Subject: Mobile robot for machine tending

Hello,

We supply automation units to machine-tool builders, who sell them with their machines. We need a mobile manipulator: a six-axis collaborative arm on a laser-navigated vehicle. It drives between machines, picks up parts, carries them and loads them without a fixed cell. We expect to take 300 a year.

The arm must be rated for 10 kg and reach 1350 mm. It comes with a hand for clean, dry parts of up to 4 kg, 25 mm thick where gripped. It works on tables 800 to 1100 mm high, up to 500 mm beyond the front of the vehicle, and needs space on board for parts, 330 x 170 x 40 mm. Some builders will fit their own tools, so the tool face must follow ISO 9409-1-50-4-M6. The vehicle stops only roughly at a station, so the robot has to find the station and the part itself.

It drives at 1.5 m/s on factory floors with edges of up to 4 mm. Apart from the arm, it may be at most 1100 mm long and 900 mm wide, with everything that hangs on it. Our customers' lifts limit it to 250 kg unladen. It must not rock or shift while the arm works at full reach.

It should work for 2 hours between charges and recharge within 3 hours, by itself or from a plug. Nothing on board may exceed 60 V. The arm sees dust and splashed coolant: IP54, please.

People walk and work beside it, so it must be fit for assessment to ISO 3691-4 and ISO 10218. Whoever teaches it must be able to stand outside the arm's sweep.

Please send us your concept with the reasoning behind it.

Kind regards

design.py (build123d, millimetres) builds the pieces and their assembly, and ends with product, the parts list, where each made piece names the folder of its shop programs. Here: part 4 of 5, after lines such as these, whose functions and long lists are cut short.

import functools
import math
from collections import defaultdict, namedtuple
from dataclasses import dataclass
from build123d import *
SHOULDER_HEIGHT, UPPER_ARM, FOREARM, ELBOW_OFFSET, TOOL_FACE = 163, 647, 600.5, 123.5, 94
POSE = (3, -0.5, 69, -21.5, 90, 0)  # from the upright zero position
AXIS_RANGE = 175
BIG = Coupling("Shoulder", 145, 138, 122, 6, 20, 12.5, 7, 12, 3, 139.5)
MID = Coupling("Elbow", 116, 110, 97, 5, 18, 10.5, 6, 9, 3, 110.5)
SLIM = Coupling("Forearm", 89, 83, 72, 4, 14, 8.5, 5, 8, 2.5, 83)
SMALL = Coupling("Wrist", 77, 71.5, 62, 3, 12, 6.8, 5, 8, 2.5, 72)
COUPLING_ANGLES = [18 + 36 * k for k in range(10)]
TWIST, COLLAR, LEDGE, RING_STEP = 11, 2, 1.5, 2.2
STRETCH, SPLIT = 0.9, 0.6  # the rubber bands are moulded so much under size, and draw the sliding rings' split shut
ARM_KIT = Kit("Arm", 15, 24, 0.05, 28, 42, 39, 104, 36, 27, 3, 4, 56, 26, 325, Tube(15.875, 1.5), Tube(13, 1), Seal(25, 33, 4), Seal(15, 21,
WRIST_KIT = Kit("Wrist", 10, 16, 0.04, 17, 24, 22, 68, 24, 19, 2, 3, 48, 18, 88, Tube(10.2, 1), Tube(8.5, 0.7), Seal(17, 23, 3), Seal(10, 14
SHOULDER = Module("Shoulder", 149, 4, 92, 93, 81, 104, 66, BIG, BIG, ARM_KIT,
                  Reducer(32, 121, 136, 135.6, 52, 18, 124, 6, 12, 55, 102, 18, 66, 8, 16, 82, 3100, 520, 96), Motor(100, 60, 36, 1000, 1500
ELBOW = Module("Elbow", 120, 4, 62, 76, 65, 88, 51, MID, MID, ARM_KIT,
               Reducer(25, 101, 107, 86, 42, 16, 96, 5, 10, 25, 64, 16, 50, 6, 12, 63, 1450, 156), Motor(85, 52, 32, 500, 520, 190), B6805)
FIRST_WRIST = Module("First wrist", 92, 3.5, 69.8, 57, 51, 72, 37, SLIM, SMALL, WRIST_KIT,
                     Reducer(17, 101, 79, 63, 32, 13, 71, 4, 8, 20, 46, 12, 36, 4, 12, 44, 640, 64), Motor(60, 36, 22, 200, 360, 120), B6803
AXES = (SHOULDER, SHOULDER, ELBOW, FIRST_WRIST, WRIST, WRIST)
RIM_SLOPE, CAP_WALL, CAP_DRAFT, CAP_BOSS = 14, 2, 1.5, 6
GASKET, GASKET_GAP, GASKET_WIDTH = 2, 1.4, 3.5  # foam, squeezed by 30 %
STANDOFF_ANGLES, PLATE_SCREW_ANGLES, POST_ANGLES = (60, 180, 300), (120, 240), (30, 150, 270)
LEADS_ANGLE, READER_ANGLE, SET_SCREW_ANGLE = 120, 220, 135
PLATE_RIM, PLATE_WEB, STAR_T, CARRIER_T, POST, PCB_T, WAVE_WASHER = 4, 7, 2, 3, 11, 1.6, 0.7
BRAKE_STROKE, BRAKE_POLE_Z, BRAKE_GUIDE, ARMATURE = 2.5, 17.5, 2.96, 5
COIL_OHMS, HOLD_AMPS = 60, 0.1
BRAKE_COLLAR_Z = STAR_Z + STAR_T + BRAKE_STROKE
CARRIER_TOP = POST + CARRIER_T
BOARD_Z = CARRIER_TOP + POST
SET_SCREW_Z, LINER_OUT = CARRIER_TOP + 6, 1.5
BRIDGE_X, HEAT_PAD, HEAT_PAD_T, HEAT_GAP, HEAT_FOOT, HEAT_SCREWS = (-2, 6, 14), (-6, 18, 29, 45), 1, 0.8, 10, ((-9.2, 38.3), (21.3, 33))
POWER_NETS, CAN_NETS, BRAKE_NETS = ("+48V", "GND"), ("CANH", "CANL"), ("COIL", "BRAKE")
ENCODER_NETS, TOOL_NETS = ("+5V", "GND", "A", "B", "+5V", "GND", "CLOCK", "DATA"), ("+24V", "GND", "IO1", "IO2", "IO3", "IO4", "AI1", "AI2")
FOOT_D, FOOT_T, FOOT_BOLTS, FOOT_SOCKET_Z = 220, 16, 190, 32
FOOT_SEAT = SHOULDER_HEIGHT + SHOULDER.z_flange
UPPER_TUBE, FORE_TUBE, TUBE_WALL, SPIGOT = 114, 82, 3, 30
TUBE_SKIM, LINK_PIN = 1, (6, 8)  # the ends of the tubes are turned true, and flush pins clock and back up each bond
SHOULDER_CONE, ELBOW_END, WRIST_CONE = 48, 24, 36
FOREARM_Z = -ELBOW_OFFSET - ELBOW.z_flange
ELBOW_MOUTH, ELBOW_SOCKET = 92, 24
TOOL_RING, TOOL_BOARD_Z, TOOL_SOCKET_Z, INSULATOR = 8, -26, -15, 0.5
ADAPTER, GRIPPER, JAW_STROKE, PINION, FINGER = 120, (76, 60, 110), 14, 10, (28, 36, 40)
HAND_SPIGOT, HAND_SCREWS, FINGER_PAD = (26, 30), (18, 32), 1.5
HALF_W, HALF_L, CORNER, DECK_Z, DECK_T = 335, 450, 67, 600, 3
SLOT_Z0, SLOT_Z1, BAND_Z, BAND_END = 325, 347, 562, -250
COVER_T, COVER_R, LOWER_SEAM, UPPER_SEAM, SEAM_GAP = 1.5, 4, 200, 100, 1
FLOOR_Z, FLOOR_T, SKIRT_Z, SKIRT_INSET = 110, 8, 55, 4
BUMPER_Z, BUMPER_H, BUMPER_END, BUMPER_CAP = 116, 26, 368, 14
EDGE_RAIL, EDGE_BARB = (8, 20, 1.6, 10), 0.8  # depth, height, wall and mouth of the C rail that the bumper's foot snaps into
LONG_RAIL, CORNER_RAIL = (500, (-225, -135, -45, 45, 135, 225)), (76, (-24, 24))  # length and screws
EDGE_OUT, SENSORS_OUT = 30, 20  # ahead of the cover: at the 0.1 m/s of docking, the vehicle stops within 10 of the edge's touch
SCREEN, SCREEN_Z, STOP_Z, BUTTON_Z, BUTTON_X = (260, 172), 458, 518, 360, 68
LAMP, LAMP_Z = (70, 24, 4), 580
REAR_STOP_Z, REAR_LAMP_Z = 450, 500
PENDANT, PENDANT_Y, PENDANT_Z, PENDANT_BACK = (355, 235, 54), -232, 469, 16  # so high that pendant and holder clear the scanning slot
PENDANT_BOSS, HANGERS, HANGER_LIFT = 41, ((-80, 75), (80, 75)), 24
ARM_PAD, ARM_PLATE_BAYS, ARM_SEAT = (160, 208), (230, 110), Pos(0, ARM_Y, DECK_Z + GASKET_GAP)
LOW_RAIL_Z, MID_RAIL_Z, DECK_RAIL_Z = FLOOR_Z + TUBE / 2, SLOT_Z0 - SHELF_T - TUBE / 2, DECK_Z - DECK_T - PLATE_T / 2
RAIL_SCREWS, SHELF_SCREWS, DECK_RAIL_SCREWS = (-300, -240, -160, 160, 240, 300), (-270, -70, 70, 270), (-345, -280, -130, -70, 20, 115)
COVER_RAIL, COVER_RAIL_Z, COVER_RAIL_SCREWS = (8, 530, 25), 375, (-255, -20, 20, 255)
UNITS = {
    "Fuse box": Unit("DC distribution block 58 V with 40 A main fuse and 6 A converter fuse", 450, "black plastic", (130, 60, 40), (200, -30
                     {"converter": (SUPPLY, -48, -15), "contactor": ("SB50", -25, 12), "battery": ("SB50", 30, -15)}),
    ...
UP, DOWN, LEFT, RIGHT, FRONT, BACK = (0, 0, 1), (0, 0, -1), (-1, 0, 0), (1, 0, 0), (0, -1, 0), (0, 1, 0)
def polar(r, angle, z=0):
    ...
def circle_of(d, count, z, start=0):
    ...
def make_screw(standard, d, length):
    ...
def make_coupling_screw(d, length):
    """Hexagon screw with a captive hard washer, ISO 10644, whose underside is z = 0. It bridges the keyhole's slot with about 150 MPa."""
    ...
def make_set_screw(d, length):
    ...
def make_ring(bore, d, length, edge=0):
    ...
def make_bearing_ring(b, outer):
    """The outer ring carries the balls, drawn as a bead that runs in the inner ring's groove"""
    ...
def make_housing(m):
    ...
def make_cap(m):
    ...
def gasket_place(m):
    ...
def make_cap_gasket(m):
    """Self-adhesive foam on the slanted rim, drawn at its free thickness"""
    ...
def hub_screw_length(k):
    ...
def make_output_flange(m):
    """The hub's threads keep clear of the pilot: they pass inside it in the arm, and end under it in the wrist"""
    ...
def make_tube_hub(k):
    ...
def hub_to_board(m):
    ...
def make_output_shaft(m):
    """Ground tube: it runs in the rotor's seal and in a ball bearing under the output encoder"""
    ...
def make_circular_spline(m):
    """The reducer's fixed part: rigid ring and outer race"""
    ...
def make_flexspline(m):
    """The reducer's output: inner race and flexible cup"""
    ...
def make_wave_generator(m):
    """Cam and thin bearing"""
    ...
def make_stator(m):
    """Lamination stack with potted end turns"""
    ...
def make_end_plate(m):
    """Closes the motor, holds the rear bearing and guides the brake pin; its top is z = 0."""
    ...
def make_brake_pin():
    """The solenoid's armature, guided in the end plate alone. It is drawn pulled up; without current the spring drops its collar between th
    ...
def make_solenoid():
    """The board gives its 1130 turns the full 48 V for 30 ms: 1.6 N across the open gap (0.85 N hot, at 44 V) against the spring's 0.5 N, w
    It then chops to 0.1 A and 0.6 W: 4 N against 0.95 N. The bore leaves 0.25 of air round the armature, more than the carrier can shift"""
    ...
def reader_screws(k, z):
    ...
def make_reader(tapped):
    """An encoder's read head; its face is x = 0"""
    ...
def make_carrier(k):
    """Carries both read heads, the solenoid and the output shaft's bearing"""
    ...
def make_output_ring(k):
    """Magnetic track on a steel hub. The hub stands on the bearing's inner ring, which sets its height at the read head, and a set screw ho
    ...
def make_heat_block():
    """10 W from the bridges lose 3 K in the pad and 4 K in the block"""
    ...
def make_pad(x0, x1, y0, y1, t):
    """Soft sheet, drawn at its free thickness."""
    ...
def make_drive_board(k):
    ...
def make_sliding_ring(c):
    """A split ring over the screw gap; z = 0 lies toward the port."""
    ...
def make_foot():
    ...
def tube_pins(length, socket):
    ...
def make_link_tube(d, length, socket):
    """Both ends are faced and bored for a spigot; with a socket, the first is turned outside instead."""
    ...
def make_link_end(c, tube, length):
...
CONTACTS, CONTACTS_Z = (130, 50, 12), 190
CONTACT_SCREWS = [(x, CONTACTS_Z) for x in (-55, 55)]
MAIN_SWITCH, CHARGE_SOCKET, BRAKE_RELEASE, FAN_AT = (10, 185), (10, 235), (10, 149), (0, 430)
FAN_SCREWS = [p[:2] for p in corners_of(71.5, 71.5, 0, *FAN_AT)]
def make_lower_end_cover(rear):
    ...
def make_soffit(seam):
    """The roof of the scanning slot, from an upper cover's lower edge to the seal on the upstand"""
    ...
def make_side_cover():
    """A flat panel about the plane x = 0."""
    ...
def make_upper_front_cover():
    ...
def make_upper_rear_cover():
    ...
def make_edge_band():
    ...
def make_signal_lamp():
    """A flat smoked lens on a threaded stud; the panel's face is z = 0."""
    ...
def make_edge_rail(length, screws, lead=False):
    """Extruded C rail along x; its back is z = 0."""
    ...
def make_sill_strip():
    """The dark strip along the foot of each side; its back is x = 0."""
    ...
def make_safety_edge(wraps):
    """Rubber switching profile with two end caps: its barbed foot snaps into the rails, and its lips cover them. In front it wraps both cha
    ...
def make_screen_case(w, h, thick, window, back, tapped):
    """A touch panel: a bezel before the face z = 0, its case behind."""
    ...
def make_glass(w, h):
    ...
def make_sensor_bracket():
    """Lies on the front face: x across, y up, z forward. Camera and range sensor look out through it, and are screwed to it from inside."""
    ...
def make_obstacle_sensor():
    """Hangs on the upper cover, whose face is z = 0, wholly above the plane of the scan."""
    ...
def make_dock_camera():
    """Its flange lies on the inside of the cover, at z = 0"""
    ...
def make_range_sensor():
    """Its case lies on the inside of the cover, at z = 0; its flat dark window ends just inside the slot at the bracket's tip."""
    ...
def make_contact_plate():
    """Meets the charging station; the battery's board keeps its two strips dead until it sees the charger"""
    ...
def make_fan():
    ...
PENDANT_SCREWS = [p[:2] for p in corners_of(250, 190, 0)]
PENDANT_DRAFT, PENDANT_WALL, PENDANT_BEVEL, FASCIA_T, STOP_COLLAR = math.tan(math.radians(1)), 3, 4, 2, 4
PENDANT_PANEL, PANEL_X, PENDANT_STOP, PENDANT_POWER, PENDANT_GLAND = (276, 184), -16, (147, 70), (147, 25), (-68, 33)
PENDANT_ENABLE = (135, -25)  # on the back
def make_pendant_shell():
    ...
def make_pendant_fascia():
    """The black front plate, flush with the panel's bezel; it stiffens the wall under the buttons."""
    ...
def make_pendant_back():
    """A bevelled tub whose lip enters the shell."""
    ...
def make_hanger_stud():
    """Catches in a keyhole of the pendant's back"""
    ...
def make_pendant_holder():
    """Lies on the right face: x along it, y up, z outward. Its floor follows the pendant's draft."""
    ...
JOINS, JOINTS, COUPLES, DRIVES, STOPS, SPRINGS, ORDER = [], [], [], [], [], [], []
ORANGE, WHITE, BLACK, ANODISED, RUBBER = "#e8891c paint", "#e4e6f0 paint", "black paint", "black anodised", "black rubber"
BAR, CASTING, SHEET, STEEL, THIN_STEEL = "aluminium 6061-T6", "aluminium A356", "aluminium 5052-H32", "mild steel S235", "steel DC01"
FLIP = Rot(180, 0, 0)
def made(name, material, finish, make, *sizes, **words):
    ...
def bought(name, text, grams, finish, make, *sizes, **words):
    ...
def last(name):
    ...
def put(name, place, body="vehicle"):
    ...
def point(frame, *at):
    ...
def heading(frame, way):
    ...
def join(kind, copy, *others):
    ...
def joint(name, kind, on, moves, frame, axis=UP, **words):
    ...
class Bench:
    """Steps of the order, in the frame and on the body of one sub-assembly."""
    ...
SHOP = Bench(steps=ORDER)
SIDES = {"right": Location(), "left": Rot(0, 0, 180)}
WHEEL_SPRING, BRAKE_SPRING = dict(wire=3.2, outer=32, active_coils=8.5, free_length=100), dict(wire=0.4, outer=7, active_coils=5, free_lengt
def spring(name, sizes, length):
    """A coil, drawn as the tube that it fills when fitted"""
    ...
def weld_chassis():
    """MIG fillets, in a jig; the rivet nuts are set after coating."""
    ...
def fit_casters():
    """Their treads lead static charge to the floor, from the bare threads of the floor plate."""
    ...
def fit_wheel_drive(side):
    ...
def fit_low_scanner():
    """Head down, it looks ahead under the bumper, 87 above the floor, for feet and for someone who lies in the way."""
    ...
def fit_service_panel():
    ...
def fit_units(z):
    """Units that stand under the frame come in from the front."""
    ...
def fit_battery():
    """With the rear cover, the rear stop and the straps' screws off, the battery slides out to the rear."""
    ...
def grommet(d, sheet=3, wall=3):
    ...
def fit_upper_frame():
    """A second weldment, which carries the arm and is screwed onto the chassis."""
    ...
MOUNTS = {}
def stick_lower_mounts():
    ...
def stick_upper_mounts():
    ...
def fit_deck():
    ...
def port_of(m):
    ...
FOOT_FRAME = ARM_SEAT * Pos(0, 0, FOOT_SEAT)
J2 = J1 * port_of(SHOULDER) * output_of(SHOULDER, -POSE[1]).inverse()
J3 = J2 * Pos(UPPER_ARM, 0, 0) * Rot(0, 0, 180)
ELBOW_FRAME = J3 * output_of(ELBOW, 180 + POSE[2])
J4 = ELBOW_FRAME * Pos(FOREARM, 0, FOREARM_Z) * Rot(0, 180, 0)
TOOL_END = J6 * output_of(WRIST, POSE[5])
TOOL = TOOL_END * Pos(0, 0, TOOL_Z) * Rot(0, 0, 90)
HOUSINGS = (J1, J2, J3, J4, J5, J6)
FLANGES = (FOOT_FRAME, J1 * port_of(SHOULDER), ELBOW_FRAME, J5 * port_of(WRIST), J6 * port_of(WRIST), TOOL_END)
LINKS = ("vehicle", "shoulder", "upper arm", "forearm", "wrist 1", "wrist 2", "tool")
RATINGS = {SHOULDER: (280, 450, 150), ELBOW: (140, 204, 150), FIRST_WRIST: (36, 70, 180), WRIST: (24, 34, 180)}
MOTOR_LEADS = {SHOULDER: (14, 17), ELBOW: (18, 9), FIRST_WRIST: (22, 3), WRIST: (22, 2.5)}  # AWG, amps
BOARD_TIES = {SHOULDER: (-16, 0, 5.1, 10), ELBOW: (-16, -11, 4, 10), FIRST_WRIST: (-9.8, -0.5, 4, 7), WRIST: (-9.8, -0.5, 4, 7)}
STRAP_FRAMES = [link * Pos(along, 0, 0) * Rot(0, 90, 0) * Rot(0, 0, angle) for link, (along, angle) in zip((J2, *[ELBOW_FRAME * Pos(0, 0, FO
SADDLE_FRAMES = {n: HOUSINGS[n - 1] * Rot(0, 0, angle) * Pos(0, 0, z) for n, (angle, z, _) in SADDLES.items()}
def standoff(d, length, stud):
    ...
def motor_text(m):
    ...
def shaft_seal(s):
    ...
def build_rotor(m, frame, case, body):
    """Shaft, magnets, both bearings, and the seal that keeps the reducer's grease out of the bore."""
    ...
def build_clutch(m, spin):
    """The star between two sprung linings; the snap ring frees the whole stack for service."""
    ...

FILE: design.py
def build_rear(m, brake, plate, spin, turn):
    """Brake, both encoders and the drive board, stacked on the end plate."""
    k, pin = m.kit, Pos(*polar(m.kit.star + 2, m.kit.brake))
    build_clutch(m, spin)
    bolt = plate.on(body=brake).fit(made("Brake pin", "alloy steel 42CrMo4", "steel", make_brake_pin), pin)
    coil = plate.fit(spring("Brake spring", BRAKE_SPRING, POST - BRAKE_COLLAR_Z), pin * Pos(0, 0, BRAKE_COLLAR_Z))
    plate.fit_all(standoff(3, POST, 6), [Rot(0, 0, a) * Pos(k.posts, 0, 0) for a in POST_ANGLES])
    bench, reader = Bench(plate.frame, plate.body), Rot(0, 0, READER_ANGLE) * Pos(k.ring / 2 + 0.5, 0, 0)
    carrier = bench.fit(made(f"{k.name} encoder carrier", BAR, "aluminium", make_carrier, k), Pos(0, 0, POST))
    b = k.support
    text, at = f"flanged ball bearing {b.name}ZZ, {b.bore} x {b.d} x {b.width}", plate.frame * Pos(0, 0, CARRIER_TOP + b.flange - b.width)
    rings = bench.step([put(bought(f"Bearing {b.name} {ring} ring", text, b.d / 12, "steel", make_bearing_ring, b, ring == "outer"), at, body)
                        for ring, body in (("outer", plate.body), ("inner", turn.body))], UP, 20)
    join("glue", carrier, rings[0])
    bench.fit(bought("Motor read head", "incremental encoder read head 5 V with lead", 3, "black plastic", make_reader, True), reader * Pos(0, 0, POST - 5), DOWN)
    bench.fit(bought("Output read head", "absolute encoder read head 5 V, 20 bit, with lead", 3, "#1f6b3a plastic", make_reader, False), reader * Pos(0, 0, CARRIER_TOP))
    bench.screws("ISO4762", 2, 12, reader_screws(k, CARRIER_TOP + 5))
    text = f"pull solenoid for a {ARMATURE} mm armature, {COIL_OHMS} ohm, 9 V without end and 58 V in pulses, 0.1 brass shim on the pole, with leads"
    magnet = bench.fit(bought("Brake solenoid", text, 9, "nickel", make_solenoid), pin * Pos(0, 0, CARRIER_TOP))
    plate.mount(f"carrier of {spin.body}", bench, UP, 60)
    seat = plate.frame * pin
    joint(brake, "slide", plate.body, brake, seat, DOWN, range=[0, BRAKE_STROKE])  # the live solenoid holds it at 0 against the spring
    STOPS.extend([{"joint": brake, "at": 0, "between": [bolt, magnet]}, {"joint": brake, "at": BRAKE_STROKE, "between": [bolt, last(f"{m.name} end plate")]}])
    SPRINGS.append({"copy": coil, "from": [plate.body, point(seat, 0, 0, POST)], "to": [brake, point(seat, 0, 0, BRAKE_COLLAR_Z)]})
    hub = turn.on(Rot(0, 0, SET_SCREW_ANGLE))
    hub.fit(bought(f"{k.name} output encoder ring", f"absolute magnetic encoder ring {k.ring} x {k.tube} on a steel hub", k.ring / 3, "dark grey plastic", make_output_ring, k))
    hub.fit(bought("Set screw M2x3", "ISO4026 M2x3", 0, "blackened steel", make_set_screw, 2, 3), Pos(k.tube / 2 + 2.995, 0, SET_SCREW_Z) * Rot(0, 90, 0), RIGHT, 6)
    if k is ARM_KIT:
        heat = plate.fit(made("Heat block", BAR, "aluminium", make_heat_block))
        plate.screws("ISO4762", 3, 16, [(*p, HEAT_FOOT) for p in HEAT_SCREWS])
        pad = bought("Thermal pad", "self-adhesive insulating thermal gap pad 1 mm, 6 W/mK", 1.2, "grey rubber", make_pad, *HEAT_PAD, HEAT_PAD_T, material="silicone")
        join("glue", heat, plate.fit(pad, Pos(0, 0, BOARD_Z - HEAT_GAP)))
    plate.fit_all(standoff(3, POST, 6), [Rot(0, 0, a) * Pos(k.posts, 0, CARRIER_TOP) for a in POST_ANGLES])
    board = plate.fit(made(f"{k.name} drive board", "FR4", "#1f6b3a plastic", make_drive_board, k), Pos(0, 0, BOARD_Z))
    plate.screws("ISO7380", 3, 6, [polar(k.posts, a, BOARD_Z + PCB_T) for a in POST_ANGLES])
    x, y, _, size = BOARD_TIES[m]
    name = "Board tie mount" if k is ARM_KIT else "Wrist tie mount"
    mount = bought(name, f"self-adhesive cable tie mount {size} x {size}, heat-stabilised", 0.015 * size, "black plastic", make_tie_mount, size, 2.6, (0, 1.9))
    BOARD_MOUNTS.append(plate.fit(mount, Pos(x, y, BOARD_Z + PCB_T)))
    join("glue", board, BOARD_MOUNTS[-1])
    return board


def build_module(n):
    """Joint n + 1 without its cap. The first two stand on their output flanges, the others on their ports."""
    m, frame, axis = AXES[n], HOUSINGS[n], f"J{n + 1}"
    g, k, b, rotor_body = m.gear, m.kit, m.bearing, f"{axis} rotor"
    case, driven = (LINKS[n + 1], LINKS[n]) if n < 2 else (LINKS[n], LINKS[n + 1])
    bench = Bench(frame, case)
    flange = Bench(FLANGES[n], driven, bench.steps)
    housing = bench.fit(made(f"{m.name} housing", CASTING, ORANGE, make_housing, m))
    stator = bench.fit(bought(f"{m.name} stator", motor_text(m), m.motor.stator_grams, "copper", make_stator, m), travel=m.d)
    join("glue", stator, housing)
    # The wave washer preloads both bearings; it is drawn flat at its fitted height
    bench.fit(bought(f"Wave washer {b.d}", f"wave spring washer for a {b.d} mm bearing, free height 2", 1, "blackened steel", make_ring, b.d - 4, b.d - 0.4, WAVE_WASHER), Pos(0, 0, m.z_front - WAVE_WASHER), travel=m.d)
    rotor, shaft, magnets = build_rotor(m, frame, case, rotor_body)
    bench.mount(rotor_body, rotor, UP, 1.3 * m.d)
    plate = bench.on(Pos(0, 0, m.z_plate))
    plate.fit(made(f"{m.name} end plate", BAR, "aluminium", make_end_plate, m))
    plate.fit(grommet(m.lead_hole, PLATE_WEB, 0.9), Pos(*polar(m.leads, LEADS_ANGLE)))
    plate.screws("ISO4762", k.screw, 10, [polar(m.bosses, a) for a in PLATE_SCREW_ANGLES])
    plate.fit_all(standoff(k.screw, k.room - CAP_BOSS, 10), [Rot(0, 0, a) * Pos(m.bosses, 0, 0) for a in STANDOFF_ANGLES])
    join("press", housing, bench.fit(shaft_seal(k.seal), Pos(0, 0, m.z_seal), DOWN, g.length + 20))
    text = f"strain wave reducer size {g.size}, {g.ratio}:1, {g.d} across and {g.length} long, Oldham coupling in the cam, sealed crossed roller output bearing for {g.tilt} N m of tilt"
    gear = bench.step([put(bought(f"{m.name} circular spline", text, 0.65 * g.grams, "steel", make_circular_spline, m), frame, case),
                       put(bought(f"{m.name} wave generator", text, 0.13 * g.grams, "steel", make_wave_generator, m), frame, rotor_body),
                       put(bought(f"{m.name} flexspline", text, 0.22 * g.grams, "steel", make_flexspline, m), flange.frame * Pos(0, 0, -m.z_flange), driven)], DOWN, g.length + 10)
    join("press", gear[1], shaft)
    bench.screws("ISO4762", g.screw, g.screw_length, circle_of(g.bolts, g.count, m.z_heads), DOWN)
    flange.fit(made(f"{m.name} output flange", "aluminium 7075-T6", ANODISED, make_output_flange, m), way=DOWN)
    flange.screws("ISO4762", g.out_screw, g.out_length, circle_of(g.out_bolts, 8, g.out_screw + 0.3, 22.5), DOWN)
    hollow = Bench(flange.frame * Pos(0, 0, k.hub_screw + 0.2), driven)
    hub = hollow.fit(made(f"{k.name} shaft hub", "stainless steel 303", "stainless steel", make_tube_hub, k))
    tube = hollow.fit(made(f"{m.name} output shaft", "stainless steel 304", "stainless steel", make_output_shaft, m), Pos(0, 0, 1.5))
    join("glue", tube, hub)
    flange.mount(f"{axis} output shaft", hollow, DOWN, round(hub_to_board(m)) + 10)
    flange.screws("ISO4762", k.hub_screw, hub_screw_length(k), circle_of(k.hub_bolts, 3, k.hub_screw + 0.2), DOWN)
    board = build_rear(m, f"{axis} brake", plate, plate.on(body=rotor_body), plate.on(body=driven))
    # A soft liner stands out of both ends of the hollow shaft, so that the wires touch no steel.
    liner = made(f"{m.name} wire liner", "silicone", "white rubber", make_ring, k.liner.d - 2 * k.liner.wall, k.liner.d, round(hub_to_board(m) + PCB_T + 2 * LINER_OUT))
    join("press", tube, flange.fit(liner, Pos(0, 0, k.hub_screw + 0.2 - LINER_OUT), DOWN, round(hub_to_board(m)) + 20))
    # The module's own range; the controller stops sooner where links, tool or deck would meet: J2 near 115, J3 near 170
    joint(axis, "hinge", LINKS[n], LINKS[n + 1], frame, range=[-AXIS_RANGE - POSE[n], AXIS_RANGE - POSE[n]])
    joint(rotor_body, "hinge", case, rotor_body, frame)
    COUPLES.append({"follows": rotor_body, "drive": axis, "ratio": g.ratio if n < 2 else -g.ratio, "between": gear[1:], "unit": True})
    DRIVES.append({"joint": axis, "by": [stator, magnets], **dict(zip(("rated", "peak", "speed"), RATINGS[m])), "brake": True})
    BOARDS.append(board)
    STATORS.append(stator)
    LINERS.append(last(liner))
    return bench


BOARDS, STATORS, BOARD_MOUNTS, LINERS = [], [], [], []


def couple(name, bench, c, frame, port_body, flange_comes=False, seal=None):
    """The screws stand preset in the port; the part is offered up, twisted home, tightened through the gap, keyed and sealed."""
    port = Bench(frame, port_body, ORDER if flange_comes else bench.steps)
    size = f"M{c.screw}x{c.length}"
    screw = bought(f"Hex screw {size}", f"hexagon screw {size} 8.8 with captive washer, ISO 10644", round(0.0105 * c.screw ** 2 * c.length, 1), "blackened steel", make_coupling_screw, c.screw, c.length, material="steel")
    port.fit_all(screw, [Rot(0, 0, a) * Pos(c.bolts / 2, 0, c.recess + COLLAR) for a in COUPLING_ANGLES], UP, c.length + 2)
    arm = Bench(frame, port_body, ORDER)
    arm.mount(name, bench, UP if flange_comes else DOWN, 30, turn={"at": point(frame, 0, 0, 0), "axis": heading(frame, UP), "angle": -TWIST if flange_comes else TWIST})
    arm.screws("ISO4762", c.key, 5, [(c.d / 2, 0, c.recess / 2)], RIGHT)
    c = seal or c
    gap, band = arm.on(Pos(0, 0, c.recess + 0.3)), c.d - 2 * RING_STEP + 2.2
    ring = gap.fit(made(f"{c.name} sliding ring", "acetal (POM)", "black plastic", make_sliding_ring, c, flexible=True), way=None, in_place="opened")
    # The split ring is sprung over the gap, and the endless band is stretched over it and holds by its tension
    join("press", ring, gap.fit(made(f"{c.name} seal band", "rubber NBR", RUBBER, make_ring, band - STRETCH, band + 3, c.gap / 2), way=None, in_place="opened"))


def link_end(name, c, tube, length):
    return made(name, BAR, ORANGE, make_link_end, c, tube, length)


def link_tube(name, d, length, socket=0):
    return made(name, "aluminium 6063-T6", ORANGE, make_link_tube, d, length, socket)


def pin_link(bench, tube, d, length, socket=0):
    """The pins go in flush while the epoxy is wet, and their ends are painted over."""
    pin = bought("Link pin", "ISO2338 {}x{}".format(*LINK_PIN), 0, ORANGE, make_ring, 0, *LINK_PIN, 0.6)
    for z, across in zip(tube_pins(length, socket), (d + 2 * TUBE_WALL * bool(socket), d)):
        for side in (-1, 1):
            join("press", tube, bench.fit(pin, Plane((0, side * (across / 2 - 0.1), z), z_dir=(0, -side, 0)).location, (0, side, 0), 15))


def build_upper_arm():
    bench, length = Bench(J2 * port_of(SHOULDER), "upper arm"), UPPER_ARM - SHOULDER.seat - ELBOW.seat
    cone = bench.fit(link_end("Shoulder cone", BIG, UPPER_TUBE, SHOULDER_CONE))
    along, sizes = bench.on(Pos(0, 0, SHOULDER_CONE)), (UPPER_TUBE, length - SHOULDER_CONE - ELBOW_END)
    tube = along.fit(link_tube("Upper arm tube", *sizes))
    join("glue", tube, cone, bench.fit(link_end("Upper arm end", MID, UPPER_TUBE, ELBOW_END), Pos(0, 0, length) * FLIP))
    pin_link(along, tube, *sizes)
    return bench


def build_forearm():
    bench, start = Bench(ELBOW_FRAME, "forearm"), ELBOW_MOUTH - ELBOW_SOCKET + 2
    elbow = bench.fit(made("Elbow bend", CASTING, ORANGE, make_elbow))
    along = bench.on(Pos(0, 0, FOREARM_Z) * Rot(0, 90, 0))
    sizes = FORE_TUBE, FOREARM - start - FIRST_WRIST.seat - WRIST_CONE, ELBOW_MOUTH - start
    tube = along.fit(link_tube("Forearm tube", *sizes), Pos(0, 0, start))
    # The band is stretched over the tube's end and holds by its tension
    join("press", tube, along.fit(made("Elbow bend band", "rubber NBR", RUBBER, make_ring, FORE_TUBE - STRETCH, FORE_TUBE + 7, 5), Pos(0, 0, ELBOW_MOUTH), way=None, in_place="opened"))
    join("glue", tube, elbow, Bench(J4 * port_of(FIRST_WRIST), "forearm", bench.steps).fit(link_end("Wrist cone", SLIM, FORE_TUBE, WRIST_CONE), way=DOWN))
    pin_link(along.on(Pos(0, 0, start)), tube, *sizes)
    return bench


def build_tool_end():
    bench = Bench(TOOL_END, "tool")
    bench.fit(made("Tool flange", BAR, ANODISED, make_tool_flange))
    bench.fit(made("Tool board insulator", "PET", "white plastic", make_insulator), Pos(0, 0, TOOL_BOARD_Z))
    bench.fit(made("Tool board", "FR4", "#1f6b3a plastic", make_tool_board), Pos(0, 0, TOOL_BOARD_Z + INSULATOR))
    bench.screws("ISO4762", 2.5, 6, circle_of(40, 2, TOOL_BOARD_Z + INSULATOR + PCB_T, 90))
    outlet = bought("Tool socket", "M8 panel socket, 8 pins, with leads", 8, "nickel", make_panel_part, 8, 1, 9, 10, 10)
    bench.fit(outlet, Pos(0.6 - SMALL.d / 2, 0, TOOL_SOCKET_Z) * Rot(0, -90, 0), LEFT)
    bench.fit(made("Tool ring", BAR, ANODISED, make_tool_ring))
    bench.screws("ISO4762", 3, 10, circle_of(SMALL.bolts + 2, 5, -3.5))
    return bench


def fit_arm():
    deck = SHOP.on(ARM_SEAT)
    gasket = bought("Foot gasket", f"self-adhesive foam ring {FOOT_D} x {ARM_PAD[1] + 2} x {GASKET}", 1, RUBBER, make_ring, ARM_PAD[1] + 2, FOOT_D, GASKET, material="foam")
    join("glue", "Deck-1", deck.fit(gasket, Pos(0, 0, -GASKET_GAP)))
    pins = deck.fit_all(bought("Dowel 8x28", "ISO2338 8x28", 0, "steel", make_ring, 0, 8, 28, 0.8), [Pos(*p) for p in circle_of(FOOT_BOLTS, 2, -18)])
    join("press", "Arm plate-1", *pins)
    SHOP.fit(made("Foot", BAR, ANODISED, make_foot), FOOT_FRAME)
    deck.screws("ISO4762", 10, 30, circle_of(FOOT_BOLTS, 4, FOOT_T - 5, 45))
    outlet = deck.on(Pos(BIG.d / 2 - 2.5, 0, FOOT_SOCKET_Z) * Rot(0, 90, 0))
    outlet.fit(bought("Arm socket", "M23 panel socket, 6 pins 28 A, M20 thread", 70, "nickel", make_arm_socket))
    outlet.fit(bought("Arm plug", "M23 cable plug, 6 pins 28 A", 110, "nickel", make_arm_plug))
    couple("J1", build_module(0), BIG, FLANGES[0], "vehicle", flange_comes=True)
    couple("J2", build_module(1), BIG, FLANGES[1], "shoulder", flange_comes=True)
    couple("upper arm", build_upper_arm(), BIG, J2 * port_of(SHOULDER), "upper arm", flange_comes=True)
    couple("J3", build_module(2), MID, J3 * port_of(ELBOW), "upper arm")
    couple("forearm", build_forearm(), MID, FLANGES[2], "forearm")
    couple("J4", build_module(3), SLIM, J4 * port_of(FIRST_WRIST), "forearm")
    couple("J5", build_module(4), SMALL, FLANGES[3], "wrist 1", seal=SLIM)
    couple("J6", build_module(5), SMALL, FLANGES[4], "wrist 2")
    couple("tool end", build_tool_end(), SMALL, FLANGES[5], "tool")
    for n, (m, frame) in enumerate(zip(AXES, HOUSINGS)):
        bench = SHOP.on(frame, LINKS[n + (n < 2)])
        gasket = bench.fit(made(f"{m.name} cap gasket", "foam", RUBBER, make_cap_gasket, m), gasket_place(m))
        join("glue", gasket, gasket.replace("cap gasket", "housing"))
        bench.fit(made(f"{m.name} cap", "PC-ABS", "black plastic", make_cap, m))
        bench.screws("ISO4762", m.kit.screw, 8, [polar(m.bosses, a, m.top - CAP_BOSS + CAP_WALL) for a in STANDOFF_ANGLES], aside=None if n else (-300, 0, 350))
    for frame, link, d in zip(STRAP_FRAMES, ("Upper arm", "Forearm", "Forearm"), (UPPER_TUBE, FORE_TUBE, FORE_TUBE)):
        strap = bought(f"{link} cable strap", f"hook-and-loop band with cable clip, for a {d} mm tube", 12, RUBBER, make_cable_strap, d, material="fabric")
        join("tie", SHOP.on(frame, link.lower()).fit(strap, way=None, in_place="wound"), f"{link} tube-1")  # it closes on its own hooks
    for n, frame in SADDLE_FRAMES.items():
        m = AXES[n - 1]
        saddle = bought(f"{m.name} cable saddle", f"bonded cable tie saddle for a tube of {m.d} mm", 2, "black plastic", make_cable_saddle, m)
        MOUNTS[n] = SHOP.on(frame, LINKS[n - (n > 2)]).fit(saddle, way=RIGHT, travel=15), frame
        join("glue", MOUNTS[n][0], MOUNTS[n][0].replace("cable saddle", "housing"))


def fit_tool():
    wrist, hand = SHOP.on(TOOL, "tool"), Bench(TOOL, "tool")
    dowel = bought("Dowel 6x12", "ISO2338 6x12", 0, "steel", make_ring, 0, 6, 12, 0.6)
    join("press", "Tool flange-1", wrist.fit(dowel, Pos(0, -25, -6.5), DOWN))
    wrist.fit(made("Tool adapter", BAR, ANODISED, make_tool_adapter), way=DOWN)
    for x, y, z in circle_of(50, 4, -10, 45):
        wrist.screws("ISO4762", 6, 16, [(x, y, z)], DOWN, (2 * x, 2 * y, 0))
    text = "servo actuator for parallel fingers, 24 V 20 W, rack and pinion, holding brake, 140 N, stroke 28"
    case = put(bought("Gripper", text, 900, "#5a5a60 paint", make_gripper), TOOL, "tool")
    jaws = [put(bought("Gripper jaw", text, 40, "steel", make_jaw), TOOL * turn, f"{side} jaw") for side, turn in SIDES.items()]
    pinion = put(bought("Gripper pinion", text, 4, "steel", make_pinion), TOOL * Pos(0, 0, JAW_Z), "pinion")
    hand.step([case, *jaws, pinion], None, 0)
    top = hand.on(Pos(0, 0, -ADAPTER))
    join("press", case, top.fit(dowel, Pos(0, -25, -6)))
    top.fit(made("Gripper flange", BAR, ANODISED, make_gripper_flange))
    top.screws("ISO4762", 6, 16, circle_of(50, 4, 10, 45))
    joint("pinion", "hinge", "tool", "pinion", TOOL * Pos(0, 0, JAW_Z + 18))
    for side, turn in SIDES.items():
        jaw = hand.on(turn, f"{side} jaw")
        finger = jaw.fit(made("Finger", BAR, ANODISED, make_finger), Pos(0, 0, JAW_Z - 1), DOWN)
        pad = bought("Finger pad", f"self-adhesive NBR grip pad {FINGER[1]} x {FINGER[2]} x {FINGER_PAD}", 3, RUBBER, make_finger_pad, material="rubber NBR")
        join("glue", finger, jaw.fit(pad, Pos(0, 0, JAW_Z - 1), None, path=[heading(jaw.frame, (-5, 0, 0)), heading(jaw.frame, (0, 0, -60))]))
        jaw.screws("ISO4762", 4, 16, [(*p, JAW_Z - 11) for p in JAW_SCREWS], DOWN)
        joint(jaw.body, "slide", "tool", jaw.body, jaw.frame * Pos(0, 0, JAW_Z + 7), LEFT, range=[0, JAW_STROKE])
    COUPLES.append({"follows": "pinion", "drive": "right jaw", "ratio": math.degrees(2 / PINION), "between": [pinion, jaws[0]], "unit": True})
    COUPLES.append({"follows": "left jaw", "drive": "pinion", "ratio": math.radians(PINION / 2), "between": [jaws[1], pinion], "unit": True})
    STOPS.extend([{"joint": "right jaw", "at": 0, "between": [jaws[0], case]}, {"joint": "right jaw", "at": JAW_STROKE, "between": jaws}])
    # The motor inside the gripper turns the pinion, which moves both jaws
    DRIVES.append({"joint": "right jaw", "by": [case, jaws[0]], "rated": 140, "peak": 140, "speed": 40, "brake": True})
    hand.fit(made("Camera plate", BAR, "aluminium", make_camera_plate), way=RIGHT)
    hand.screws("ISO7380", 4, 12, [(CAMERA_X, y, z) for y, z in PLATE_SCREWS], RIGHT)
    hand.fit(bought("Depth camera", "3D camera with lens, Gigabit Ethernet with PoE, X-coded M12 socket", 520, "black paint", make_depth_camera), way=RIGHT)
    hand.screws("ISO4762", 4, 12, [(CAMERA_X - 5, y, z) for y, z in CAMERA_SCREWS], LEFT)
    hand.fit(bought("Code reader", "code reader 24 V 3 W, RS-485", 70, "black paint", make_code_reader), way=RIGHT)
    hand.screws("ISO4762", 4, 12, [(READER_X - READER_D / 2 - READER_GAP + READER_FOOT, y, z) for y, z in READER_SCREWS], RIGHT)
    wrist.mount("hand", hand, DOWN, 70)
    wrist.screws("ISO4762", 5, 14, [(0, -18, z - ADAPTER) for z in HAND_SCREWS], FRONT, (-80, -80, 0))


# ---------------------------------------------------------------- covers and pendant
PENDANT_FRAME = RIGHT_FACE.location * Pos(PENDANT_Y, PENDANT_Z, 5)
PENDANT_OUTLET = Pos(PENDANT[0] / 2, PENDANT_GLAND[0], PENDANT_BACK) * Rot(0, 89, 0) * Pos(PENDANT_BACK - PENDANT_GLAND[1], 0, 0)
POWER_BUTTON = bought("Start button", "lit push button 16 mm, 24 V", 15, "#e8a060 plastic", make_panel_part, 16, 1, 24, 19, 3)


def side_screws(ys, zs, over=0, length=10):
    for side in (-1, 1):
        SHOP.screws("ISO7380", 4, length, [(side * (HALF_W + over), y, z) for y in ys for z in zs], (side, 0, 0))


def fit_side_covers():
    for side in (-1, 1):
        SHOP.fit(made("Side cover", THIN_STEEL, WHITE, make_side_cover), Pos(side * (HALF_W - COVER_T / 2), 0, 0), (side, 0, 0))
    side_screws(RAIL_SCREWS[2:4], [MID_RAIL_Z], length=12)


def fit_rail(cover, face, name, sizes):
    """Bolted through the cover, just where the floor plate's edge backs it."""
    bench = cover.on(face.location * Pos(0, BUMPER_Z))
    rail = bench.fit(made(name, "aluminium 6063-T6", "aluminium", make_edge_rail, *sizes, sizes is LONG_RAIL))
    bench.bolts([(x, 0) for x in sizes[1]], EDGE_RAIL[2], COVER_T)
    return rail

def fit_lower_covers():
    cover = Bench()
    cover.fit(made("Lower front cover", THIN_STEEL, WHITE, make_lower_end_cover, False))
    face = cover.on(BRACKET_FACE.location)
    face.fit(made("Sensor bracket", BAR, "#e2e2de anodised", make_sensor_bracket))
    face.screws("ISO7380", 4, 16, [(*p, BRACKET_STEPS[0][0]) for p in BRACKET_SCREWS])
    face.nuts(BRACKET_SCREWS, COVER_T)
    text, at = "docking camera with lens, Ethernet with PoE, X-coded M12 socket", face.frame * Pos(0, 0, -COVER_T)
    lens = bought("Docking lens", text, 20, "black plastic", make_ring, 0, DOCK_LENS, COVER_T + SENSORS_OUT - 0.5, 1)
    face.step([put(bought("Docking camera", text, 70, "black paint", make_dock_camera), at), put(lens, at)], DOWN, 40)
    face.screws("ISO4762", 3, 10, [(*p, -COVER_T - 3) for p in DOCK_CAMERA_SCREWS], DOWN)
    face.fit(bought("Range sensor", "infrared range sensor 24 V 1 W, flat window, M8 socket", 30, "black plastic", make_range_sensor), Pos(*RANGE_WINDOW_AT, -COVER_T), DOWN, 40)
    face.screws("ISO4762", 3, 20, [(*p, -COVER_T - RANGE_SENSOR[2]) for p in RANGE_SENSOR_SCREWS], DOWN)
    front_rails = [fit_rail(cover, FRONT_FACE, "Bumper rail", LONG_RAIL)] + [fit_rail(cover, corner, "Bumper corner rail", CORNER_RAIL) for corner in CORNER_FACES]
    cover.on(FRONT_FACE.location).panel_part(bought("Sounder", "panel sounder 16 mm, 24 V, 85 dB, with M8 socket", 15, "black plastic", make_panel_part, 16, 1, 24, 20, 6), SOUNDER_AT, 16, COVER_T)
    SHOP.mount("lower front", cover, FRONT, 280)
    cover = Bench()
    cover.fit(made("Lower rear cover", THIN_STEEL, WHITE, make_lower_end_cover, True))
    face, text = cover.on(REAR_FACE.location), "charging contact plate 58 V 30 A, two brass strips, with leads"
    at = face.frame * Pos(0, CONTACTS_Z)
    strips = [put(bought("Contact strip", text, 35, "brass", make_pad, -50, 50, -7, 7, 3), at * Pos(0, y, CONTACTS[2])) for y in (-13, 13)]
    join("glue", *face.step([put(bought("Contact plate", text, 130, "black plastic", make_contact_plate), at), *strips], UP, 30))
    face.screws("ISO4762", 4, 8, [(*p, -COVER_T) for p in CONTACT_SCREWS], DOWN)
    rear_rail = fit_rail(cover, REAR_FACE, "Bumper rail", LONG_RAIL)
    SHOP.mount("lower rear", cover, BACK, 280)
    side_screws(RAIL_SCREWS[:2] + RAIL_SCREWS[4:], [MID_RAIL_Z], length=12)
    for turn in SIDES.values():
        SHOP.on(turn).fit(made("Sill strip", SHEET, "dark grey paint", make_sill_strip), Pos(HALF_W, 0, 0), RIGHT)
    side_screws(RAIL_SCREWS, [LOW_RAIL_Z], 3, 16)
    for name, shape, turn, rails in zip(("Front", "Rear"), ("with four vulcanised corners", "straight"), SIDES.values(), (front_rails, [rear_rail])):
        text = f"safety edge {BUMPER_H} high and {EDGE_OUT} deep, {shape}, snap foot for a C rail, trips under 50 N, with M8 socket"
        edge = bought(f"{name} safety edge", text, 320 if name == "Front" else 220, RUBBER, make_safety_edge, name == "Front", material="rubber EPDM")
        join("snap", SHOP.on(turn).fit(edge, way=FRONT, travel=160), *rails)


def touch_panel(bench, name, text, grams, finish, at, size, thick, window, back, tapped):
    case, glass = bench.step([put(bought(name, text, grams, "black plastic", make_screen_case, *size, thick, window, back, tapped), bench.frame * at),
                              put(bought(f"{name} glass", text, 80, finish, make_glass, *window), bench.frame * at * Pos(0, 0, thick))], UP, 50)
    join("glue", case, glass)
    return case


def fit_corners(cover, faces, stop_z, lamp_z, band=0):
    """A stop button and a signal lamp on each corner."""
    stop = bought("Stop button", "emergency stop button 22 mm, two break contacts", 60, "#a8141c plastic", make_panel_part, 22, 1.5, 28, 32, 24, 12)
    lamp = bought("Signal lamp", "flat LED signal lamp 24 V 1 W, red, amber and green, smoked lens, M16 stud with M8 socket", 20, "#55565c plastic", make_signal_lamp)
    for corner in (cover.on(face.location) for face in faces):
        corner.panel_part(stop, (0, stop_z), 22, COVER_T)
        corner.panel_part(lamp, (0, lamp_z, band), 16, COVER_T + band)


def fit_upper_front_cover():
    cover = Bench()
    join("weld", cover.fit(made("Upper front cover", THIN_STEEL, WHITE, make_upper_front_cover)), cover.fit(made("Front soffit", THIN_STEEL, WHITE, make_soffit, UPPER_SEAM), way=DOWN))  # TIG stitches, inside
    cover.fit(made("Edge band", SHEET, BLACK, make_edge_band), way=FRONT, travel=280)
    face = cover.on(FRONT_FACE.location)
    face.fit(bought("Obstacle sensor", "obstacle lidar 24 V 3 W", 150, "black plastic", make_obstacle_sensor), Pos(0, OBSTACLE_Z))
    face.screws("ISO4762", 4, 8, [(*p, -COVER_T) for p in OBSTACLE_SCREWS], DOWN)
    touch_panel(face, "Touchscreen", "touch panel 10.1 inch, Ethernet with PoE, 10 W", 900, "#6f7884 plastic", Pos(0, SCREEN_Z), SCREEN, 8, (226, 138), 28, True)
    face.screws("ISO4762", 4, 6, [(*p, -COVER_T) for p in SCREEN_SCREWS], DOWN)
    face.panel_part(POWER_BUTTON, (-BUTTON_X, BUTTON_Z), 16, COVER_T)
    face.panel_part(bought("Key switch", "key switch 16 mm, 24 V", 25, "black plastic", make_panel_part, 16, 1, 24, 20, 14), (BUTTON_X, BUTTON_Z), 16, COVER_T)
    fit_corners(cover, CORNER_FACES, STOP_Z, LAMP_Z, COVER_T)
    side = cover.on(RIGHT_FACE.location)
    side.fit(made("Pendant holder", THIN_STEEL, BLACK, make_pendant_holder))
    side.bolts(HOLDER_SCREWS, 2, COVER_T)
    side.fit_all(bought("Hanger stud", "flat-head shoulder screw M4, shoulder 6 x 7, head 12", 4, "stainless steel", make_hanger_stud), [Pos(*p, 2) for p in HOLDER_STUDS], UP, 12)
    side.nuts(HOLDER_STUDS, COVER_T)
    SHOP.mount("upper front", cover, FRONT, 380)
    side_screws(DECK_RAIL_SCREWS[:2], [DECK_RAIL_Z], COVER_T)
    side_screws(DECK_RAIL_SCREWS[2:3], [DECK_RAIL_Z])
    side_screws(SEAM_SCREWS[:2], [COVER_RAIL_Z])


def fit_upper_rear_cover():
    """The fan blows filtered air into the upper bay; it leaves by the shelf's ports and the wheel wells, and keeps the dust out."""
    cover = Bench()
    join("weld", cover.fit(made("Upper rear cover", THIN_STEEL, WHITE, make_upper_rear_cover)), cover.fit(made("Rear soffit", THIN_STEEL, WHITE, make_soffit, -UPPER_SEAM), SIDES["left"], DOWN))
    fit_corners(cover, REAR_CORNERS, REAR_STOP_Z, REAR_LAMP_Z)
    face = cover.on(REAR_FACE.location)
    face.fit(bought("Fan", "fan 80 x 25, 24 V 2 W, with filter mat, finger guard and socket", 90, "black plastic", make_fan), Pos(*FAN_AT, -COVER_T), DOWN)
    face.screws("ISO7380", 4, 10, [(*p, 0) for p in FAN_SCREWS])
    SHOP.mount("upper rear", cover, BACK, 580)
    side_screws(DECK_RAIL_SCREWS[3:], [DECK_RAIL_Z])
    side_screws(SEAM_SCREWS[2:], [COVER_RAIL_Z])
    SHOP.on(REAR_FACE.location).screws("ISO7380", 4, 10, [(*p, 0) for p in TAIL_SCREWS])


def fit_pendant():
    pendant = Bench(PENDANT_FRAME)
    shell = pendant.fit(made("Pendant shell", "PC-ABS", "#e0661e plastic", make_pendant_shell))
    face = pendant.on(Pos(0, 0, PENDANT[2]))
    join("glue", shell, touch_panel(face, "Pendant panel", "touch panel computer 12.1 inch, 24 V 15 W, with enabling switch input", 850, "#b9bfb8 plastic", Pos(PANEL_X, 0), PENDANT_PANEL, FASCIA_T, (258, 166), 18, False))
    join("glue", shell, face.fit(made("Pendant fascia", "acrylic", "black plastic", make_pendant_fascia)))
    face.fit(bought("Pendant stop collar", "yellow collar for a 16 mm emergency stop button, 40 across", 4, "#e0b820 plastic", make_ring, 16.3, 40, STOP_COLLAR, 1), Pos(*PENDANT_STOP, FASCIA_T))
    face.panel_part(bought("Pendant stop button", "emergency stop button 16 mm, two break contacts", 30, "#c0281e plastic", make_panel_part, 16, 1, 20 + FASCIA_T + STOP_COLLAR, 28, 17, 4),
                    (*PENDANT_STOP, FASCIA_T + STOP_COLLAR), 16, PENDANT_WALL + FASCIA_T + STOP_COLLAR)
    face.panel_part(bought("Pendant power button", "lit push button 16 mm, 24 V, short", 15, "#30c050 plastic", make_panel_part, 16, 1, 20 + FASCIA_T, 19, 3), (*PENDANT_POWER, FASCIA_T), 16, PENDANT_WALL + FASCIA_T)
    outlet = pendant.on(PENDANT_OUTLET)
    outlet.panel_part(bought("Pendant socket", "M12 panel socket, 12 pins, M16 thread, with leads", 20, "nickel", make_panel_part, 16, 1, 10, 19, 6), (0, 0), 16, 3)
    outlet.steps[-1]["travel"] = 9
    back = Bench(PENDANT_FRAME)
    back.fit(made("Pendant back", "PC-ABS", "black plastic", make_pendant_back))
    switch = bought("Pendant enabling switch", "three-position enabling switch 16 mm, two contacts, with leads", 15, "black plastic", make_panel_part, 16, 1, 12, 19, 3)
    back.on(Pos(*PENDANT_ENABLE) * FLIP).panel_part(switch, (0, 0), 16, 3)
    pendant.mount("pendant back", back, DOWN, 60)
    pendant.fit_all(bought("Tapping screw", "TAPPING 2.9x13", 0, "blackened steel", make_screw, "ISO7049", 2.9, 13), [Pos(*p, PENDANT_BOSS - 5) * FLIP for p in PENDANT_SCREWS], DOWN, 55)
    SHOP.mount("pendant", pendant, None, 0, path=[[0, 0, HANGER_LIFT], [80, 0, 0]])
    join("rests", shell, "Pendant holder-1")  # the two studs in its keyholes keep it from tilting and sliding


weld_chassis()
fit_casters()
fit_wheel_drive("right")
fit_wheel_drive("left")
stick_lower_mounts()
fit_service_panel()
fit_low_scanner()
fit_battery()
fit_units(FLOOR_Z)
fit_upper_frame()
stick_upper_mounts()
fit_units(SLOT_Z0)
fit_upper_rear_cover()
fit_deck()
fit_arm()
fit_tool()
fit_side_covers()
fit_upper_front_cover()
fit_lower_covers()
fit_pendant()

# ================================================================ wiring
# 48 V: battery, main switch and 40 A fuse (10 mm2) to the contactor, which feeds the wheel drive through 20 A (4 mm2) and the arm controller's power stage through 25 A (6 mm2).
# Charging, with 24 A: socket and contact plate go to the battery's own inlets (30 A, 6 mm2), ahead of the main switch. Its board reports charge, heat and a charger to the PC, which then won't drive.
# 48 V of the arm: from its controller through 16 A slow (AWG14), 10 A on average and 30 A for seconds, looped with the CAN pair through the boards of J1 to J3;
# from the 6.3 A slow fuse on J3's board (AWG20) through those of J4 to J6 to the tool board, which has a 1 A fuse.
# 24 V, 10 A, never switched by a stop: converter to safety controller, whose fused outlets feed the PC, the arm controller's logic with pendant and cameras, scanners, sensors, buttons, lamps and coils.
# The converter's 3 A outlet feeds the wheel drive's logic, encoders and brakes. With the contactor open, the key switch on the service panel lifts both brakes, and the vehicle can be pushed.
# 24 V, 0.8 A: tool board to gripper. 12, 5 and 3.3 V: made on each drive board. Screen and cameras: power over Ethernet, on RJ45 and X-coded M12. Fan: from the PC.
# Each arm motor, brake and encoder pair has its lead to sockets J5, J6 and J7 of its joint's board; each wheel has a motor cable, and one for encoder and brake, to the wheel drive.
# Each arm brake's coil hangs on the bus through its own 0.375 A slow fuse and a 125 V plug (AWG28).
# The four stop buttons, both edges and the three scanners go to the safety controller on two channels; the pendant's contacts pass through the arm controller on four cores of their own.
# On two more channels each it tells arm controller and wheel drive to ramp down; then it drops the contactor and all brakes close.
# It reads both wheels' encoders, and by speed and direction picks one of four fields in each scanner: from 0.1 m for docking to 2 m at 1.5 m/s.
# The low scanner looks ahead only, so the vehicle backs at 0.1 m/s at most, and stops within the rear edge's depth. Four corner lamps and the sounder warn before and during travel.
# Both scanners of the slot send their scans to the PC by Ethernet. Nothing on board is above 58 V, and the charger stays outside.
HARNESSES = []
Hold = namedtuple("Hold", "way copy at along")
CORE_COLOURS = ("brown", "white", "blue", "black", "grey", "pink", "violet", "orange", "red", "yellow", "green", "beige")
ENABLE_NETS = ("TEST1", "ENABLE1", "TEST2", "ENABLE2")
STOP_NETS, SENSOR_NETS = ("TEST1", "STOP1", "TEST2", "STOP2"), ("+24V", "OUT2", "GND", "OUT1")
HALT_NETS, FIELD_NETS = ("HALT1", "RETURN1", "HALT2", "RETURN2"), ("FIELD_A", "/FIELD_A", "FIELD_B", "/FIELD_B")
LAMP_NETS, PENDANT_NETS = ("RED", "AMBER", "GND", "GREEN"), ("+24V", "GND", "TX+", "TX-", "RX+", "RX-", *STOP_NETS, *ENABLE_NETS[1::2])
SPEED_NETS = tuple(f"{bar}{side}_{track}" for side in ("LEFT", "RIGHT") for track in "AB" for bar in ("", "/"))
CUT_LENGTHS = {
    "J1 motor": [48], "J1 brake": [45], "J1 encoders": [55, 50], "J2 motor": [48], "J2 brake": [45], "J2 encoders": [55, 50], "J3 motor": [60], "J3 brake": [45],
    "J3 encoders": [55, 50], "J4 motor": [70], "J4 brake": [37], "J4 encoders": [50, 45], "J5 motor": [70], "J5 brake": [37], "J5 encoders": [50, 45], "J6 motor": [70],
    "J6 brake": [37], "J6 encoders": [50, 45], "J3 power": [695], "J1 CAN": [305], "J2 CAN": [350], "J3 CAN": [735], "J4 CAN": [860], "Tool socket": [27],
    "Gripper": [225], "Cameras": [145, 31, 157, 31, 420, 440, 245, 650, 265, 470, 400, 340, 330, 600], "Battery": [145, 355, 130, 155, 265], "Contactor": [170], "Converter": [215], "Wheel supply": [170],
    "right wheel motor": [295], "right wheel encoder": [305], "left wheel motor": [285], "left wheel encoder": [295], "Arm network": [220], "Screen": [340, 270, 240],
    "Antenna": [300], "Fan": [260], "J1 power": [295, 7], "J2 power": [325, 7], "J4 power": [7, 835], "Arm": [260, 155], "Pendant socket": [80],
    "Pendant stop button": [70], "Pendant power button": [70], "Pendant enabling switch": [85], "Charge": [185], "Dock": [540], "Pendant": [560, 340, 2265, 160],
    "Wheel logic": [115], "Brake release": [190, 215, 180, 215, 240, 195], "Arm supply": [380, 270], "24 V": [380], "PC supply": [180, 280, 165], "Arm logic": [215],
    "Coils": [340], "Arm stop": [230], "Wheel safety": [655], "Battery CAN": [455], "Wheel CAN": [365, 280, 200], "Safety network": [250, 280, 235],
    "Docking camera": [580, 280, 285], "front scan": [405, 280, 335], "rear scan": [545], "left stop": [105, 170, 185], "rear left stop": [185, 225, 215, 280, 275],
    "right stop": [105, 170, 185], "rear right stop": [185, 225, 215, 280, 275], "start": [185], "key": [185], "Obstacle sensor": [220], "Range sensor": [325], "Sounder": [430],
    "low scanner": [480], "front scanner": [405], "front edge": [432], "rear scanner": [645, 280, 240], "rear edge": [740, 280, 180], "J5 bus": [3, 150, 60, 170, 90],
    "J6 bus": [3, 120, 60, 135, 85], "tool end bus": [3, 120, 10, 135, 21],
}


def plug(on, by, frame, at, out, **words):
    return {"on": on, "by": by, "at": point(frame, *at), "out": heading(frame, out), **words}


def socket(unit, name):
    u = UNITS[unit]
    kind, x, y = u.sockets[name]
    return plug(f"{unit}-1", kind, Pos(*u.at), (x, y, u.size[2] + 4), UP, row=list(RIGHT), keyed="label")


def header(board, ref, **words):
    return {"board": board, "ref": ref, **words}


def tie(name, d):
    copy, place = MOUNTS[name]
    return Hold("tie", copy, point(place, 0, 0, 5.2 + d / 2), heading(place, RIGHT))


def way(frame, *points):
    return [point(frame, *p) for p in points]


def harness(name, after, ends, runs, cover=None, **conductors):
    """Each run is a row of ends, holds and the points between them; the cover is the last run's."""
    holds, lengths, laid = {}, iter(CUT_LENGTHS.get(name, ())), []
    for run in runs:
        via = []
        for item in run:
            if isinstance(item, Hold):
                item = holds.setdefault(str(item), (f"h{len(holds) + 1}", item))[0]
            via += [item, None] if isinstance(item, str) else [list(item)]
        via = [next(lengths, 0) if item is None else item for item in via[:-1]]
        laid.append({"via": via, "cover": cover} if cover and run is runs[-1] else via)
    holds = {key: {**({h.way: h.copy} if h.copy else {}), "at": list(h.at), "along": list(h.along)} for key, h in holds.values()}
    HARNESSES.append({"name": name, "after": after, "ends": ends, "holds": holds, "runs": laid, **conductors})


def singles(a, b, nets, size, colours, amps):
    return [[net, f"{a}.{pin}", f"{b}.{pin}", f"{size} {colour}", amps] for pin, (net, colour) in enumerate(zip(nets, colours), 1)]


def wires(name, after, a, b, path, nets, size, colours, amps, cover=None):
    harness(name, after, {"a": a, "b": b}, [["a", *path, "b"]], cover, wires=singles("a", "b", nets, size, colours, amps))


def jacket(kind, d, a, b, nets=(), amps=0.2, skip=0):
    """skip: the pins at b that another cable takes."""
    cores = [[net, str(pin), str(pin + skip), colour, amps] for pin, (net, colour) in enumerate(zip(nets, CORE_COLOURS), 1)]
    return {"kind": kind, "d": d, "from": a, "to": b, **({"cores": cores} if cores else {"amps": amps})}


def cable(name, a, b, path, nets=(), kind="4x0.25 cable", d=4.5, amps=0.2, after="Safety controller-1"):
    harness(name, after, {"a": a, "b": b}, [["a", *path, "b"]], cables=[jacket(kind, d, "a", "b", nets, amps)])


def pair(name, a, b, path, size, amps, plus="+48V", after="Safety controller-1"):
    wires(name, after, a, b, path, (plus, "GND"), f"{size} mm2 silicone", ("red", "black"), amps)


# ---------------------------------------------------------------- inside the arm
def board_top(m):
    return m.z_plate + BOARD_Z + PCB_T


def wire_module(n):
    """The leads of motor, brake and encoders rise through the board's notches."""
    m, board, name = AXES[n], BOARDS[n], f"J{n + 1}"
    k, top, edge, big = m.kit, board_top(m), m.kit.board / 2, m.kit is ARM_KIT
    motor, brake, readers = (HOUSINGS[n] * Rot(0, 0, a) for a in (LEADS_ANGLE, k.brake, READER_ANGLE))
    over = [(edge + 1.5, 0, top - 5)] if big else [(edge - 1, 0, top - 2), (edge - 1, 0, top + 10), (edge - 6.5, 0, top + 15.5)]
    wires(f"{name} motor", board, plug(STATORS[n], "lead", motor, (m.leads, 0, m.z_plate - PLATE_WEB - 1.5), UP, row=heading(motor, BACK), pitch=k.screw - 1.5), header(board, "J5", fitted_in_place=True),
          way(motor, (m.leads, 0, m.z_plate + 2), *over), "UVW", f"AWG{MOTOR_LEADS[m][0]} PTFE", ("yellow", "green", "brown"), MOTOR_LEADS[m][1])
    wires(f"{name} brake", board, plug(f"Brake solenoid-{n + 1}", "lead", brake, (k.star + 8, 0, m.z_plate + CARRIER_TOP + 3), RIGHT, row=heading(brake, BACK), pitch=1), header(board, "J6"),
          way(brake, (edge, 0, top - 2), (edge, 0, top + 7), (edge - 4, 0, top + 11)), BRAKE_NETS, "AWG28 PTFE", ("red", "grey"), HOLD_AMPS)
    heads = {end: plug(f"{end.title()} read head-{n + 1}", "lead", readers, (k.ring / 2 + 8.5, y, m.z_plate + z), RIGHT, row=heading(readers, BACK), pitch=0.8)
             for end, y, z in (("motor", -2, POST - 2.5), ("output", 2, CARRIER_TOP + 2.5))}
    harness(f"{name} encoders", board, {"plug": header(board, "J7"), **heads},
            [[end, *way(readers, (edge, y, top - 2), (edge, y, top + 7), (edge - 4, y, top + 11)), "plug"] for end, y in zip(heads, (-2, 2))],
            wires=[[net, f"{list(heads)[pin // 4]}.{pin % 4 + 1}", f"plug.{pin + 1}", "AWG30 PTFE " + ("red", "black", "white", "green")[pin % 4], 0.03] for pin, net in enumerate(ENCODER_NETS)])


def by_port(n, can):
    """From the board down the wire channel and out of the side port."""
    m, y = AXES[n], 3.5 if can else -3.5
    x, top, edge = (m.sleeve + m.d / 2 - m.wall) / 2, board_top(m), m.kit.board / 2
    over = [(edge - 7, y, top + 15), (edge, y, top + 8)] if can else []
    return way(HOUSINGS[n], *over, (x, y, top - 8), (x, y, m.z_plate - 2), (x + 2, y, 0.1 * m.side.d), (m.seat - 3, y / 2, 1))


def by_shaft(n, can):
    """From the board down the hollow shaft and out of the output flange. The power pair is tied down on the board, and at the wrists both pairs to the liner's far end, so that twist stays off the terminals."""
    m, top = AXES[n], board_top(AXES[n])
    y = m.kit.tube / 6 * (-1 if can else 1)
    over = [(-0.04 * m.kit.board, -0.12 * m.kit.board, top + 15.5)] if can else [(-m.kit.tube / 2, y / 2, top + 2 * m.kit.screw + 1)]
    down, mouth = way(HOUSINGS[n], *over, (0, y, top - 3), (0, y, 0)), point(HOUSINGS[n], 0, y, m.z_flange + 8)
    if m.kit is WRIST_KIT:
        mouth = Hold("tie", LINERS[n], point(HOUSINGS[n], 0, 1, m.z_flange + 1.5), heading(HOUSINGS[n], UP))
    if can:
        return [*down, mouth]
    return [Hold("tie", BOARD_MOUNTS[n], point(HOUSINGS[n], *BOARD_TIES[m][:2], top + BOARD_TIES[m][2]), heading(HOUSINGS[n], RIGHT)), *down, mouth]


def wire_arm():
    """Red and black for power, blue and white for CAN. The first two joints are fed through their shafts, the others through their ports.
    The thin pair is fine-stranded: it bears 2550 degrees of twist a metre, and takes 1940 in the shortest shaft."""
    foot, bend = ARM_SEAT, way(ELBOW_FRAME, (3, 0, -18), (30, 0, -42), (90, 0, FOREARM_Z), (FOREARM - 110, 0, FOREARM_Z))
    spans = (("@J1", 14, 10), ("@J2", 14, 8), ("@J3", 14, 6), ("@J4", 20, 4), ("@J5", 20, 3), ("@J6", 20, 2), ("@tool end", 20, 0.6))
    pairs = []
    for can, (port, shaft) in enumerate((("J1", "J2"), ("J3", "J4"))):
        y = 6 * can - 3
        ports = [header(board, port) for board in BOARDS]
        shafts = [header(board, shaft, out=heading(frame, UP if can else RIGHT)) for board, frame in zip(BOARDS, HOUSINGS)]
        if not can:
            shafts[2]["ref"] = "J8"
        inlets = shafts[:2] + ports[2:] + [header("Tool board-1", f"J{1 + can}", after="Tool board-1")]
        outlets = [plug("Arm socket-1", "lead", foot, (BIG.d / 2 - 11.5, y, FOOT_SOCKET_Z), LEFT, row=list(UP), pitch=2.5)] + ports[:2] + shafts[2:]
        paths = [way(foot, (25, y, FOOT_SOCKET_Z - 4), (3, y, FOOT_SEAT - 8)) + by_shaft(0, can)[::-1], by_port(0, can) + by_shaft(1, can)[::-1], by_port(1, can) + by_port(2, can)[::-1],
                 by_shaft(2, can) + bend + by_port(3, can)[::-1], by_shaft(3, can) + by_port(4, can)[::-1], by_shaft(4, can) + by_port(5, can)[::-1], by_shaft(5, can)]
        pairs.append(zip(outlets, inlets, paths))
    for (after, awg, amps), power, can in zip(spans, *pairs):
        plus = {"@J4": "FUSED>+48V", "@tool end": "+48V>BUS"}.get(after, "+48V")
        thick = (plus, "GND"), f"AWG{awg} PTFE" + " flex" * (awg == 20), ("red", "black"), amps
        thin = CAN_NETS, "AWG26 silicone", ("white", "blue"), 0.05
        liner = next((h.copy for h in can[2] if isinstance(h, Hold)), None)
        if liner:  # a wrist module gets both pairs on the bench, under one tie
            ends = {"a": power[0], "b": {"after": after, **power[1]}, "c": can[0], "d": {"after": after, **can[1]}}
            harness(f"{after[1:]} bus", liner, ends, [["a", *power[2], "b"], ["c", *can[2], "d"]], "twisted", wires=singles("a", "b", *thick) + singles("c", "d", *thin))
        else:
            wires(f"{after[1:]} power", after, *power, *thick)
            wires(f"{after[1:]} CAN", after, *can, *thin, "twisted")
    wires("Tool socket", "Tool socket-1", plug("Tool socket-1", "lead", TOOL_END, (9.6 - SMALL.d / 2, 0, TOOL_SOCKET_Z), RIGHT, row=heading(TOOL_END, BACK), pitch=0.7),
          header("Tool board-1", "J3", fitted_in_place=True), way(TOOL_END, (-22, 0, -14), (-14, 0, -11)), TOOL_NETS, "AWG30 PTFE", CORE_COLOURS, 0.5)
